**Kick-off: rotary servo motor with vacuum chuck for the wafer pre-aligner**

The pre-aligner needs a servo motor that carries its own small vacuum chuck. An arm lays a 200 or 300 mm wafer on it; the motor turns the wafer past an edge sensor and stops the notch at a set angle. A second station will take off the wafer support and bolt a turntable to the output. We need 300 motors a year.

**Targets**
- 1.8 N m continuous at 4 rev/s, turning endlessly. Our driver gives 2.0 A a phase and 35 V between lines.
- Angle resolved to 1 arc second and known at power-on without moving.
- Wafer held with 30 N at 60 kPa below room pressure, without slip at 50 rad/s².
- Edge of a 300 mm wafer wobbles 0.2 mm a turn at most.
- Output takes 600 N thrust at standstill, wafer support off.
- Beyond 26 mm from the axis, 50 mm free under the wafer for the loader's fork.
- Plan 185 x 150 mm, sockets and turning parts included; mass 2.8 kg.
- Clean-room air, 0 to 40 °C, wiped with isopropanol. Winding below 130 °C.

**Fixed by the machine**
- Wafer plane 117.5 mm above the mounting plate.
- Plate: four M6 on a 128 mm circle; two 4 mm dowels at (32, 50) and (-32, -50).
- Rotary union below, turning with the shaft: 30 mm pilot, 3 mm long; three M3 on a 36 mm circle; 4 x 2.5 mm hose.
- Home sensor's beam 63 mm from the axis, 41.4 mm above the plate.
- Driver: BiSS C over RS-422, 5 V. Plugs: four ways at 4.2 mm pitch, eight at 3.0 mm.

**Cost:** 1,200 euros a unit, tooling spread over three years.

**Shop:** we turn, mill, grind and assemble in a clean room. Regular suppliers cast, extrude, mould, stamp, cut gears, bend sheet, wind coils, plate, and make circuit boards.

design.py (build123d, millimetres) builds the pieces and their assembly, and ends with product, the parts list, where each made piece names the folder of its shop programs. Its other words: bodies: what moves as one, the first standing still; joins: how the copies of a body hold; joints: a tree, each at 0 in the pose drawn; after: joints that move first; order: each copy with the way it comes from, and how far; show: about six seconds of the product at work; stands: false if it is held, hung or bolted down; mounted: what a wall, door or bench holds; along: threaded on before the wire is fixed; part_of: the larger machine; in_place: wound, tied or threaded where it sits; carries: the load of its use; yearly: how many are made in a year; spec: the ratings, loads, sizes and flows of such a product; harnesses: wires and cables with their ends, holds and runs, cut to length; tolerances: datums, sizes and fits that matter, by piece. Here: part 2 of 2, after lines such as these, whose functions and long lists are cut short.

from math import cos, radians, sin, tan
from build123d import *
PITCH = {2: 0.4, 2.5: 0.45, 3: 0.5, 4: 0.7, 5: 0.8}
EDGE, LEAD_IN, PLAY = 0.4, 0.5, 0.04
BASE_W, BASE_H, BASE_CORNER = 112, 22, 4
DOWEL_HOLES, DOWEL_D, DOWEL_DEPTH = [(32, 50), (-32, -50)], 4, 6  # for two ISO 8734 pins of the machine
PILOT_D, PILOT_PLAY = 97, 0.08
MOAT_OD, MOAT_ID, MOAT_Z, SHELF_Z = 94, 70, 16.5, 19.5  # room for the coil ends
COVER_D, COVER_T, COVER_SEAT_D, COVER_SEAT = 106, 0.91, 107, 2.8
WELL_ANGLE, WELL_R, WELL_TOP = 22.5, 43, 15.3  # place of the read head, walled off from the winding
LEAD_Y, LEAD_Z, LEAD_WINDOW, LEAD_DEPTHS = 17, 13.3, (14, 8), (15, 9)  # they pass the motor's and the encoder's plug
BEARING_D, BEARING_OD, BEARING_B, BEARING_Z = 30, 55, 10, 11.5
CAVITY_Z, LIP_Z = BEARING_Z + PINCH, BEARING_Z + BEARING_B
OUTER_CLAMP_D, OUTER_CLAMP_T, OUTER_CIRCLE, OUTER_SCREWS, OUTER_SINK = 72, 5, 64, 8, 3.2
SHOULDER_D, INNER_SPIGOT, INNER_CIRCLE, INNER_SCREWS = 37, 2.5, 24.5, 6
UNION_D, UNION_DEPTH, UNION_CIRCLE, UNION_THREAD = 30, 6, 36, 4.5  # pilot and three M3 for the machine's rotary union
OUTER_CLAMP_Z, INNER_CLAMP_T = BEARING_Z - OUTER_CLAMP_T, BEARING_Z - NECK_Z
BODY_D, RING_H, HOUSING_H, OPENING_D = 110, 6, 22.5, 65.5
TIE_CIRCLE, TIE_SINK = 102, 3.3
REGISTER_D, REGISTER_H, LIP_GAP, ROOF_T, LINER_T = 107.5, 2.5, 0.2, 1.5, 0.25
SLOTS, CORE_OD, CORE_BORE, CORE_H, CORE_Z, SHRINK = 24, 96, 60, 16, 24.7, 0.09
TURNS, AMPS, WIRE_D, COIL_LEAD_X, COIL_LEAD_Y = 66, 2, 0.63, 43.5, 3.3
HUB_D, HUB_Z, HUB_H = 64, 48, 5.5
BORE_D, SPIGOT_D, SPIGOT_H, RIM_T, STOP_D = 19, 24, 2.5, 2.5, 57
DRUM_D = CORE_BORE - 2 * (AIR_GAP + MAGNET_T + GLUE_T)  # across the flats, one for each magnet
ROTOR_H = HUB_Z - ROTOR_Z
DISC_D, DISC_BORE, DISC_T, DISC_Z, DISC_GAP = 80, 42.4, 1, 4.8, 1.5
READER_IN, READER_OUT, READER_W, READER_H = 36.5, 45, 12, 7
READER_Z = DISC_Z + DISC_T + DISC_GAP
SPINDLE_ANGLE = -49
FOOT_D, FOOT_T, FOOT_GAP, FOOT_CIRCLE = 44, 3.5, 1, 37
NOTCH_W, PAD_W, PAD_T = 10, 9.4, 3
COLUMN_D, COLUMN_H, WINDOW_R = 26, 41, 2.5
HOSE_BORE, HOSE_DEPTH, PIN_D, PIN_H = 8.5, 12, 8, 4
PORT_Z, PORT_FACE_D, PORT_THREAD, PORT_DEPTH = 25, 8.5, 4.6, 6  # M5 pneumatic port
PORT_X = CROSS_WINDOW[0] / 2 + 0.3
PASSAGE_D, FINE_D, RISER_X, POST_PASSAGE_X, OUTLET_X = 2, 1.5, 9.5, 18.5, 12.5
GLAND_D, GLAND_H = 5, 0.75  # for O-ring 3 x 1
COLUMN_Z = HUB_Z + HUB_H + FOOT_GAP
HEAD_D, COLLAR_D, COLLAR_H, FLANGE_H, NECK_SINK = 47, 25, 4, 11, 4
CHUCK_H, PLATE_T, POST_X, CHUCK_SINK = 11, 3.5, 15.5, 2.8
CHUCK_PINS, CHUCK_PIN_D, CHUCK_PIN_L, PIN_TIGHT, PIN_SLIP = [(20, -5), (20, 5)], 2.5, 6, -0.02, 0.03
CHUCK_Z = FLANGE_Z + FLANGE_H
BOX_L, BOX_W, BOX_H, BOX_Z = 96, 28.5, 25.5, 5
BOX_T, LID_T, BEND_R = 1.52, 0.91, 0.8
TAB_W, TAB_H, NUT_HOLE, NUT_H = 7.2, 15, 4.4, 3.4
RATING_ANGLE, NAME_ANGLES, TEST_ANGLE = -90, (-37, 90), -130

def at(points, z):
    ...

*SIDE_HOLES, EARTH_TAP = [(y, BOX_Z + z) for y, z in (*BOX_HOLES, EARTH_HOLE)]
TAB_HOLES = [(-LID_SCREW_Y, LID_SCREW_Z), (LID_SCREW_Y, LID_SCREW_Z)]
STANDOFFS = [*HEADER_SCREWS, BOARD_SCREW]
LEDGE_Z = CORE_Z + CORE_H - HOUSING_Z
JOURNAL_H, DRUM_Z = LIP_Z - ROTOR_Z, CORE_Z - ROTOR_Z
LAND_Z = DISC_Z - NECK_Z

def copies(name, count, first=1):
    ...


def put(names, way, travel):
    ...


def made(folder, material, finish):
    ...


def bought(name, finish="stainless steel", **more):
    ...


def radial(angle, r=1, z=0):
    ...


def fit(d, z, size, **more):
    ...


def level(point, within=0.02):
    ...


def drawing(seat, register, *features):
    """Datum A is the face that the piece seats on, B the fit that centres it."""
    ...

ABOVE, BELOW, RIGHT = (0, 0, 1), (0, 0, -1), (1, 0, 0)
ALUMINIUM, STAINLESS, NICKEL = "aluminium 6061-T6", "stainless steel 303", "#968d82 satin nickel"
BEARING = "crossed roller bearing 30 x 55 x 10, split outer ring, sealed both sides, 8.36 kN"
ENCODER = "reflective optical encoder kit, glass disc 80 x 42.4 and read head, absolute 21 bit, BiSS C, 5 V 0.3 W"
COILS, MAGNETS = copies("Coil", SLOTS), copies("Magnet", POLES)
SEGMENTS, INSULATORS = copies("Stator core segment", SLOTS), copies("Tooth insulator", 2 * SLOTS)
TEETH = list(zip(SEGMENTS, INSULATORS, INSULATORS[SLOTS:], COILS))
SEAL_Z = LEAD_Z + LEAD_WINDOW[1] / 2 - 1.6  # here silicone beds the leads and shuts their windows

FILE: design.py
THREAD_LOCK = {  # every screw that turns with the rotor or hangs over the disc, by the piece that has its thread
    "Base-1": copies("Outer clamp screw", OUTER_SCREWS) + copies("Read head screw", 2),
    "Rotor-1": copies("Inner clamp screw", INNER_SCREWS) + copies("Hub screw", 3),
    "Hub-1": copies("Flag screw", 2) + copies("Column screw", 3),
    "Column-1": copies("Flange screw", 2), "Head flange-1": copies("Chuck screw", 2)}

product = {
    "name": "Direct-drive servo motor with wafer chuck",
    "yearly": 300,
    "part_of": "wafer pre-aligner",
    "stands": False,
    "mounted": ["Base-1"],
    "pieces": {
        "Base": made("base", ALUMINIUM, NICKEL),
        "Spacer ring": made("spacer_ring", ALUMINIUM, NICKEL),
        "Housing": made("housing", ALUMINIUM, NICKEL),
        "Roof liner": made("roof_liner", "aramid paper", "#e6dcb8 plastic"),
        "Stator core segment": made("core_segment", "electrical steel M270-35A", "#24452f epoxy"),
        "Tooth insulator": made("tooth_insulator", "PBT-GF30 V0", "black plastic"),
        "Coil": made("coil", "copper winding", "copper"),
        "Star board": made("star_board", "FR4", "green plastic"),
        "Rotor": made("rotor", "steel C45", NICKEL),
        "Outer clamp ring": made("outer_clamp", "steel C45", NICKEL),
        "Inner clamp ring": made("inner_clamp", "stainless steel 430", "stainless steel"),
        "Bottom cover": made("bottom_cover", "steel DC01", NICKEL),
        "Hub": made("hub", STAINLESS, "stainless steel"),
        "Home flag": made("flag", "stainless steel 304", "stainless steel"),
        "Levelling pad": made("pad", "steel C45", "blackened steel"),
        "Column": made("column", STAINLESS, "stainless steel"),
        "Head flange": made("head_flange", ALUMINIUM, "aluminium"),
        "Chuck": made("chuck", ALUMINIUM, "aluminium"),
        "Connector box": made("box", "steel DC01", NICKEL),
        "Box lid": made("lid", "steel DC01", NICKEL),
        "Interface board": made("interface_board", "FR4", "green plastic"),
        "Rating label": made("rating_label", "polyester film", "#d2d2d8 plastic"),
        "Name label": made("name_label", "polyester film", "#d2d2d8 plastic"),
        "Test label": made("test_label", "polyester film", "#2f7fd6 plastic"),
        "Magnet": bought("loaf magnet NdFeB 45SH, 16 x 8.2 x 2.5, top R29.5", "nickel", material="magnet NdFeB", grams=2.4),
        "Bearing outer ring": bought(BEARING, "ground steel", material="bearing steel", grams=70.7),
        "Bearing inner ring": bought(BEARING, "ground steel", material="bearing steel", grams=49.3),
        "Encoder disc": bought(ENCODER, "clear", material="glass", grams=9),
        "Read head": bought(ENCODER, "black plastic", material="PBT-GF30", grams=2),
        "Power connector": bought("right-angle header with screw flanges, 4 ways, 4.2 pitch, 250 V 9 A", "#e4d7ac plastic", material="PA6", grams=5),
        "Encoder connector": bought("right-angle header with screw flanges, 2 x 4 ways, 3.0 pitch, 250 V 5 A", "#e6e2d4 plastic", material="PA6", grams=4),
        "Vacuum elbow": bought("swivelling barb elbow M5 with gasket, for 4 x 2.5 hose", NICKEL, material="brass", grams=4,
                               threads=[{"male": True, "d": 5, "pitch": PITCH[5], "from": [0, 0, 0], "to": [0, 0, -3.2]}]),
        "O-ring": bought("ORING 3x1", "black rubber", material="rubber FKM"),
        "Flange plug": bought("ISO4026 M4x4", "brass"),
        "Chuck plug": bought("ISO4026 M2x3"),
        "Housing screw": bought("ISO4762 M3x30"),
        "Outer clamp screw": bought("ISO4762 M3x8"),
        "Inner clamp screw": bought("ISO4762 M2.5x14"),
        "Read head screw": bought("ISO4762 M2.5x6"),
        "Cover screw": bought("ISO7380 M3x8"),
        "Hub screw": bought("ISO4762 M4x12", "blackened steel"),
        "Flag screw": bought("ISO7045 M2.5x5"),
        "Column screw": bought("ISO7380 M3x8"),
        "Flange screw": bought("ISO4762 M3x12"),
        "Chuck screw": bought("ISO4762 M2.5x14"),
        "Box screw": bought("ISO4762 M3x8"),
        "Earth screw": bought("ISO4762 M3x8"),
        "Earth washer": bought("spring lock washer M3, DIN 7980, square section, 3.1 x 5.6 x 1", "zinc steel", material="zinc steel", grams=0.1),
        "Header screw": bought("ISO4762 M3x8"),
        "Board screw": bought("ISO4762 M3x5"),
        "Lid screw": bought("ISO4762 M3x5"),
        "Standoff": bought("STANDOFF M3x5"),
        "Lid nut": bought("miniature self-clinching nut M3 for 1.5 sheet, hole 4.4", material=STAINLESS, grams=0.2,
                          threads=[{"male": False, "d": 3, "pitch": PITCH[3], "from": [0, 0, 0], "to": [0, 0, -NUT_H]}]),
        "Chuck pin": bought("ISO2338 2.5x6"),
    },
    "bodies": {
        "stator": ["Base-1"],
        "rotor": ["Rotor-1", *MAGNETS, "Bearing inner ring-1", "Inner clamp ring-1", *copies("Inner clamp screw", INNER_SCREWS),
                  "Encoder disc-1", "Hub-1", *copies("Hub screw", 3), "Home flag-1", *copies("Flag screw", 2),
                  *copies("Levelling pad", 3), "Column-1", *copies("Column screw", 3), "Vacuum elbow-1", *copies("O-ring", 2),
                  "Head flange-1", *copies("Flange screw", 2), "Flange plug-1", *copies("Chuck pin", 2), "Chuck-1",
                  *copies("Chuck screw", 2), "Chuck plug-1"],
    },
    "joins": [
        *[[name, "Housing-1", "glue"] for name in SEGMENTS],  # a film of epoxy, over which the housing is shrunk on at 140 C
        ["Roof liner-1", "Housing-1", "glue"],
        *[[name, segment, "glue"] for name, segment in zip(INSULATORS, 2 * SEGMENTS)],
        *[[coil, upper, "glue"] for _, _, upper, coil in TEETH],  # varnish bonds each to its tooth and both insulators
        *[["Star board-1", lower, "glue"] for _, lower, _, _ in TEETH],
        *[[name, "Star board-1", "solder"] for name in COILS],
        *[[name, "Rotor-1", "glue"] for name in MAGNETS],  # north and south outward in turn
        ["Encoder disc-1", "Inner clamp ring-1", "glue"],
        *[[name, "Head flange-1", "press"] for name in copies("Chuck pin", 2)],
        ["Flange plug-1", "Head flange-1", "glue"],  # thread sealant
        ["Chuck plug-1", "Chuck-1", "glue"],  # thread sealant
        *[[name, piece, "glue"] for piece, names in THREAD_LOCK.items() for name in names],  # a thread lock that a key undoes
        *[[name, "Connector box-1", "press"] for name in copies("Standoff", len(STANDOFFS)) + copies("Lid nut", 4)],  # clinched
        *[[name, "Interface board-1", "solder"] for name in ("Power connector-1", "Encoder connector-1")],
        *[[name, "Housing-1", "glue"] for name in ("Rating label-1", *copies("Name label", 2), "Test label-1")],
    ],
    "joints": [{"name": "spin", "type": "hinge", "on": "stator", "moves": "rotor", "at": [0, 0, BEARING_Z + BEARING_B / 2], "axis": [0, 0, 1]}],
    "order": [
        {"put": ["Base-1"]},
        put(["Bearing outer ring-1", "Bearing inner ring-1"], BELOW, 25),
        put("Outer clamp ring-1", BELOW, 15),
        put(copies("Outer clamp screw", OUTER_SCREWS), BELOW, 20),
        put("Spacer ring-1", ABOVE, 10),
        *[{"group": f"tooth {i}", "steps": [{"put": [segment]}, put(lower, BELOW, 5), put(upper, ABOVE, 5), {"put": [coil], "in_place": "wound"}]}
          for i, (segment, lower, upper, coil) in enumerate(TEETH, 1)],
        {"group": "housing", "steps": [{"put": ["Housing-1"]}, put("Roof liner-1", BELOW, 25)]},
        {"group": "stator", "steps": [  # round a mandrel, which sets the bore
            {"put": ["@tooth 1"]},
            *[put(f"@tooth {i}", ABOVE, 30) for i in range(2, SLOTS + 1)],
            put("Star board-1", BELOW, 10),
            put("@housing", ABOVE, 25)]},
        put("@stator", ABOVE, 20),
        put(copies("Housing screw", 4), ABOVE, 40),
        {"group": "rotor", "steps": [{"put": ["Rotor-1"]}, put(MAGNETS, BELOW, 35)]},
        put("@rotor", ABOVE, 45),  # on a mandrel, against the pull of the magnets
        # the disc's tracks are centred to the ring's spigot on the bench, before the glue sets
        {"group": "disc", "steps": [{"put": ["Inner clamp ring-1"]}, put("Encoder disc-1", ABOVE, 15)]},
        put("@disc", BELOW, 20),
        put(copies("Inner clamp screw", INNER_SCREWS), BELOW, 25),
        {"put": ["Read head-1"], "path": [radial(WELL_ANGLE, DISC_D / 2 - READER_IN + 0.5), [0, 0, -20]]},
        put(copies("Read head screw", 2), BELOW, 20),
        put("Rating label-1", radial(RATING_ANGLE), 10),
        *[put(name, radial(angle), 10) for name, angle in zip(copies("Name label", 2), NAME_ANGLES)],
        put("Test label-1", radial(TEST_ANGLE), 10),
        {"group": "box", "steps": [
            {"put": ["Connector box-1"]},
            *[{"put": [name], "path": [inward, [0, -y / 2, 0], [0, 0, BOX_H]]}
              for first, inward in ((1, [0, 0, -4]), (3, [-4, 0, 0])) for name, (y, _) in zip(copies("Lid nut", 2, first), TAB_HOLES)],
            put(copies("Standoff", len(STANDOFFS)), BELOW, 10)]},
        put("@box", RIGHT, 20),
        put(copies("Box screw", 2), RIGHT, 15),
        {"group": "board", "steps": [{"put": ["Interface board-1"]}, put(["Power connector-1", "Encoder connector-1"], ABOVE, 15)]},
        {"put": ["@board"], "path": [[2, 0, 0], [0, 0, 3], [35, 0, 0]]},
        put(["Board screw-1", *copies("Header screw", 4)], ABOVE, 30),
        *[{"put": [name], "path": [[9, 0, 0], [0, 0, BOX_H]]} for name in ("Earth washer-1", "Earth screw-1")],  # the lead comes with the board
        put("Box lid-1", RIGHT, 45),
        put(copies("Lid screw", 2), ABOVE, 10),
        put(copies("Lid screw", 2, 3), RIGHT, 20),
        put("Bottom cover-1", BELOW, 10),
        put(copies("Cover screw", 4), BELOW, 15),
        put("Hub-1", ABOVE, 10),
        put(copies("Hub screw", 3), ABOVE, 20),
        put("Home flag-1", ABOVE, 20),
        put(copies("Flag screw", 2), ABOVE, 10),
        put(copies("Levelling pad", 3), ABOVE, 10),
        {"group": "column", "steps": [{"put": ["Column-1"]}, put("Vacuum elbow-1", radial(SPINDLE_ANGLE + 180), 35)]},
        put("@column", ABOVE, 15),
        put(copies("Column screw", 3), ABOVE, 50),
        put("O-ring-1", ABOVE, 5),
        put("Head flange-1", ABOVE, 10),
        put([*copies("Flange screw", 2), *copies("Chuck pin", 2), "O-ring-2"], ABOVE, 20),
        put("Chuck-1", ABOVE, 10),
        put(copies("Chuck screw", 2), ABOVE, 20),
        put(["Flange plug-1", "Chuck plug-1"], radial(SPINDLE_ANGLE), 10),
    ],
    # motor and encoder leads are threaded through the base as stator and read head go in; they are laid here as they are plugged
    "harnesses": [
        {"name": "Motor leads", "after": "Board screw-1",
         "ends": {"star": {"board": "Star board-1", "ref": "J1", "after": "Star board-1"},
                  "box": {"board": "Interface board-1", "ref": "J4"}},
         "holds": {"seal": {"by": "glue", "on": "Base-1", "at": [BASE_W / 2 - 4, -LEAD_Y, SEAL_Z], "along": [1, 0, 0], "after": "Housing screw-1"}},
         "runs": [{"via": ["star", 20, "seal", 31, [64, -14, 25], "box"], "cover": "braid"}],
         "wires": [[phase, f"star.{pin}", f"box.{pin}", f"AWG24 PTFE {colour}", AMPS]
                   for pin, (phase, colour) in enumerate(zip("UVW", ("red", "white", "black")), 1)]},
        {"name": "Encoder leads", "after": "Board screw-1",
         "ends": {"head": {"on": "Read head-1", "by": "lead", "at": radial(WELL_ANGLE, READER_OUT, READER_Z + READER_H - 1.5), "out": radial(WELL_ANGLE),
                           "row": radial(WELL_ANGLE + 90), "pitch": 0.9},
                  "box": {"board": "Interface board-1", "ref": "J1"}},
         "holds": {"seal": {"by": "glue", "on": "Base-1", "at": [BASE_W / 2 - 4, LEAD_Y, SEAL_Z], "along": [1, 0, 0], "after": "Read head screw-1"}},
         "runs": [{"via": ["head", 12, "seal", 27, [65, 14, 23], "box"], "cover": "twisted"}],
         "wires": [[net, f"head.{pin}", f"box.{pin}", f"AWG28 PTFE {colour}", 0.06] for pin, (net, colour) in
                   enumerate(zip(("GND", "GND", "SLO", "MA", "+5V"), ("black", "grey", "green", "blue", "red")), 1)]},
        {"name": "Earth lead", "after": "Earth screw-1",
         "ends": {"frame": {"on": "Earth screw-1", "by": "ring M3", "at": [BASE_W / 2 + BOX_T, *EARTH_TAP], "out": [0, 1, 0.5], "row": [1, 0, 0]},
                  "pad": {"board": "Interface board-1", "ref": "J5", "out": [0, 0, 1]}},
         "runs": [["frame", 24, "pad"]],
         "wires": [["PE", "frame.1", "pad.1", "AWG22 PTFE green-yellow"]]},
    ],
    "show": [{"move": {"spin": 720}, "seconds": 3.5}, {"move": {"spin": 585}, "seconds": 1.3}, {"move": {"spin": 720}, "seconds": 1.2}],
    "carries": [{"on": ["Hub-1"], "newtons": 770}, {"on": ["Chuck-1"], "newtons": 1.3}],  # rated thrust; a 300 mm wafer
    "tolerances": {
        "Base": drawing((0, 25, LIP_Z), fit(BEARING_OD, MOAT_Z, "H7", ra=0.8), fit(PILOT_D - PILOT_PLAY, BASE_H, "js8", position=0.05),
                        level((0, 38, CAVITY_Z), 0.03), level((0, 48, COVER_SEAT), 0.05),
                        *[{"at": list(p), "size": "H7", "position": 0.03} for p in at(DOWEL_HOLES, DOWEL_DEPTH / 2)]),
        "Spacer ring": drawing(radial(20, TIE_CIRCLE / 2), fit(PILOT_D, 3, "H7"), fit(REGISTER_D - PLAY, RING_H + 1, "h7", position=0.03)),
        "Housing": drawing(radial(20, TIE_CIRCLE / 2, REGISTER_H), fit(REGISTER_D, 1.5, "H7"),
                           fit(CORE_OD, LEDGE_Z / 2, [-0.035, 0], position=0.03)),
        "Rotor": drawing((0, 17, JOURNAL_H), fit(BEARING_D, JOURNAL_H / 2, "h6", ra=0.4), fit(SPIGOT_D - PLAY, ROTOR_H + 1, "h7", position=0.03),
                         level((0, 25, ROTOR_H)), level((0, 12, 0), 0.05), level((DRUM_D / 2, 0, DRUM_Z + CORE_H / 2), 0.05)),
        "Inner clamp ring": drawing((0, 17, INNER_CLAMP_T), fit(BEARING_D, INNER_CLAMP_T + 1, "h6"), fit(UNION_D, 3, "H8", position=0.05),
                                    level((0, 24, LAND_Z), 0.05), level((0, 12, INNER_CLAMP_T + INNER_SPIGOT), 0.05)),
        "Hub": drawing((0, 25, 0), fit(SPIGOT_D, HUB_H / 2, "H7"), level((0, 25, HUB_H))),
        "Column": drawing((21, 0, PAD_T - FOOT_GAP), fit(SPIGOT_D - PLAY, -2, "h7"), fit(PIN_D - PLAY, COLUMN_H + 2, "h8", position=0.03),
                          level((-8, 0, COLUMN_H), 0.03), level((RISER_X, 2, COLUMN_H - GLAND_H), 0.03)),
        "Head flange": drawing((-15, 0, FLANGE_H), fit(PIN_D, 2, "H8"), level((-8, 0, 0)), level((POST_PASSAGE_X, 2, FLANGE_H - GLAND_H), 0.03),
                               *[{"at": list(p), "size": "H7", "position": 0.02} for p in at(CHUCK_PINS, FLANGE_H - 1)]),
        "Chuck": drawing((21.5, 1.5, 0), *[{"at": list(p), "size": "H7", "position": 0.02} for p in at(CHUCK_PINS, 1)], level((0, 0, CHUCK_H))),
    },
    "spec": {
        "size": [None, BASE_W, CHUCK_Z + CHUCK_H], "vacuum": ["Column-1", "Head flange-1", "Chuck-1"],
        "volts": 35, "watts": 63, "rpm": 300, "range_c": [0, 40], "wafer": 300, "mbar": 400, "grams": 2400,
        # 76 N of suction pass 0.2 N m: with a wafer on, the driver ramps at 60 rad/s2 at most, which asks 0.09 N m
        "wafer_rad_per_s2": 60,
        "mates": [["Base-1", "PCD 128"], ["Inner clamp ring-1", "PCD 36"], ["Chuck-1", "wafer chuck 300", [0, 0, CHUCK_Z + CHUCK_H], [0, 0, 1]]],
        "loads": [{"joint": "spin", "newton_metres": 2}],
        # the machine's rotary union bolts to the inner clamp ring, so that its hose turns with the rotor
        "flows": [{"of": "air", "bar": -0.6, "bore": FINE_D, "in": radial(SPINDLE_ANGLE, OUTLET_X, CHUCK_Z + CHUCK_H - 0.6),
                   "out": radial(SPINDLE_ANGLE, PORT_X - 4.5, COLUMN_Z + PORT_Z - 10)}],
    },
}
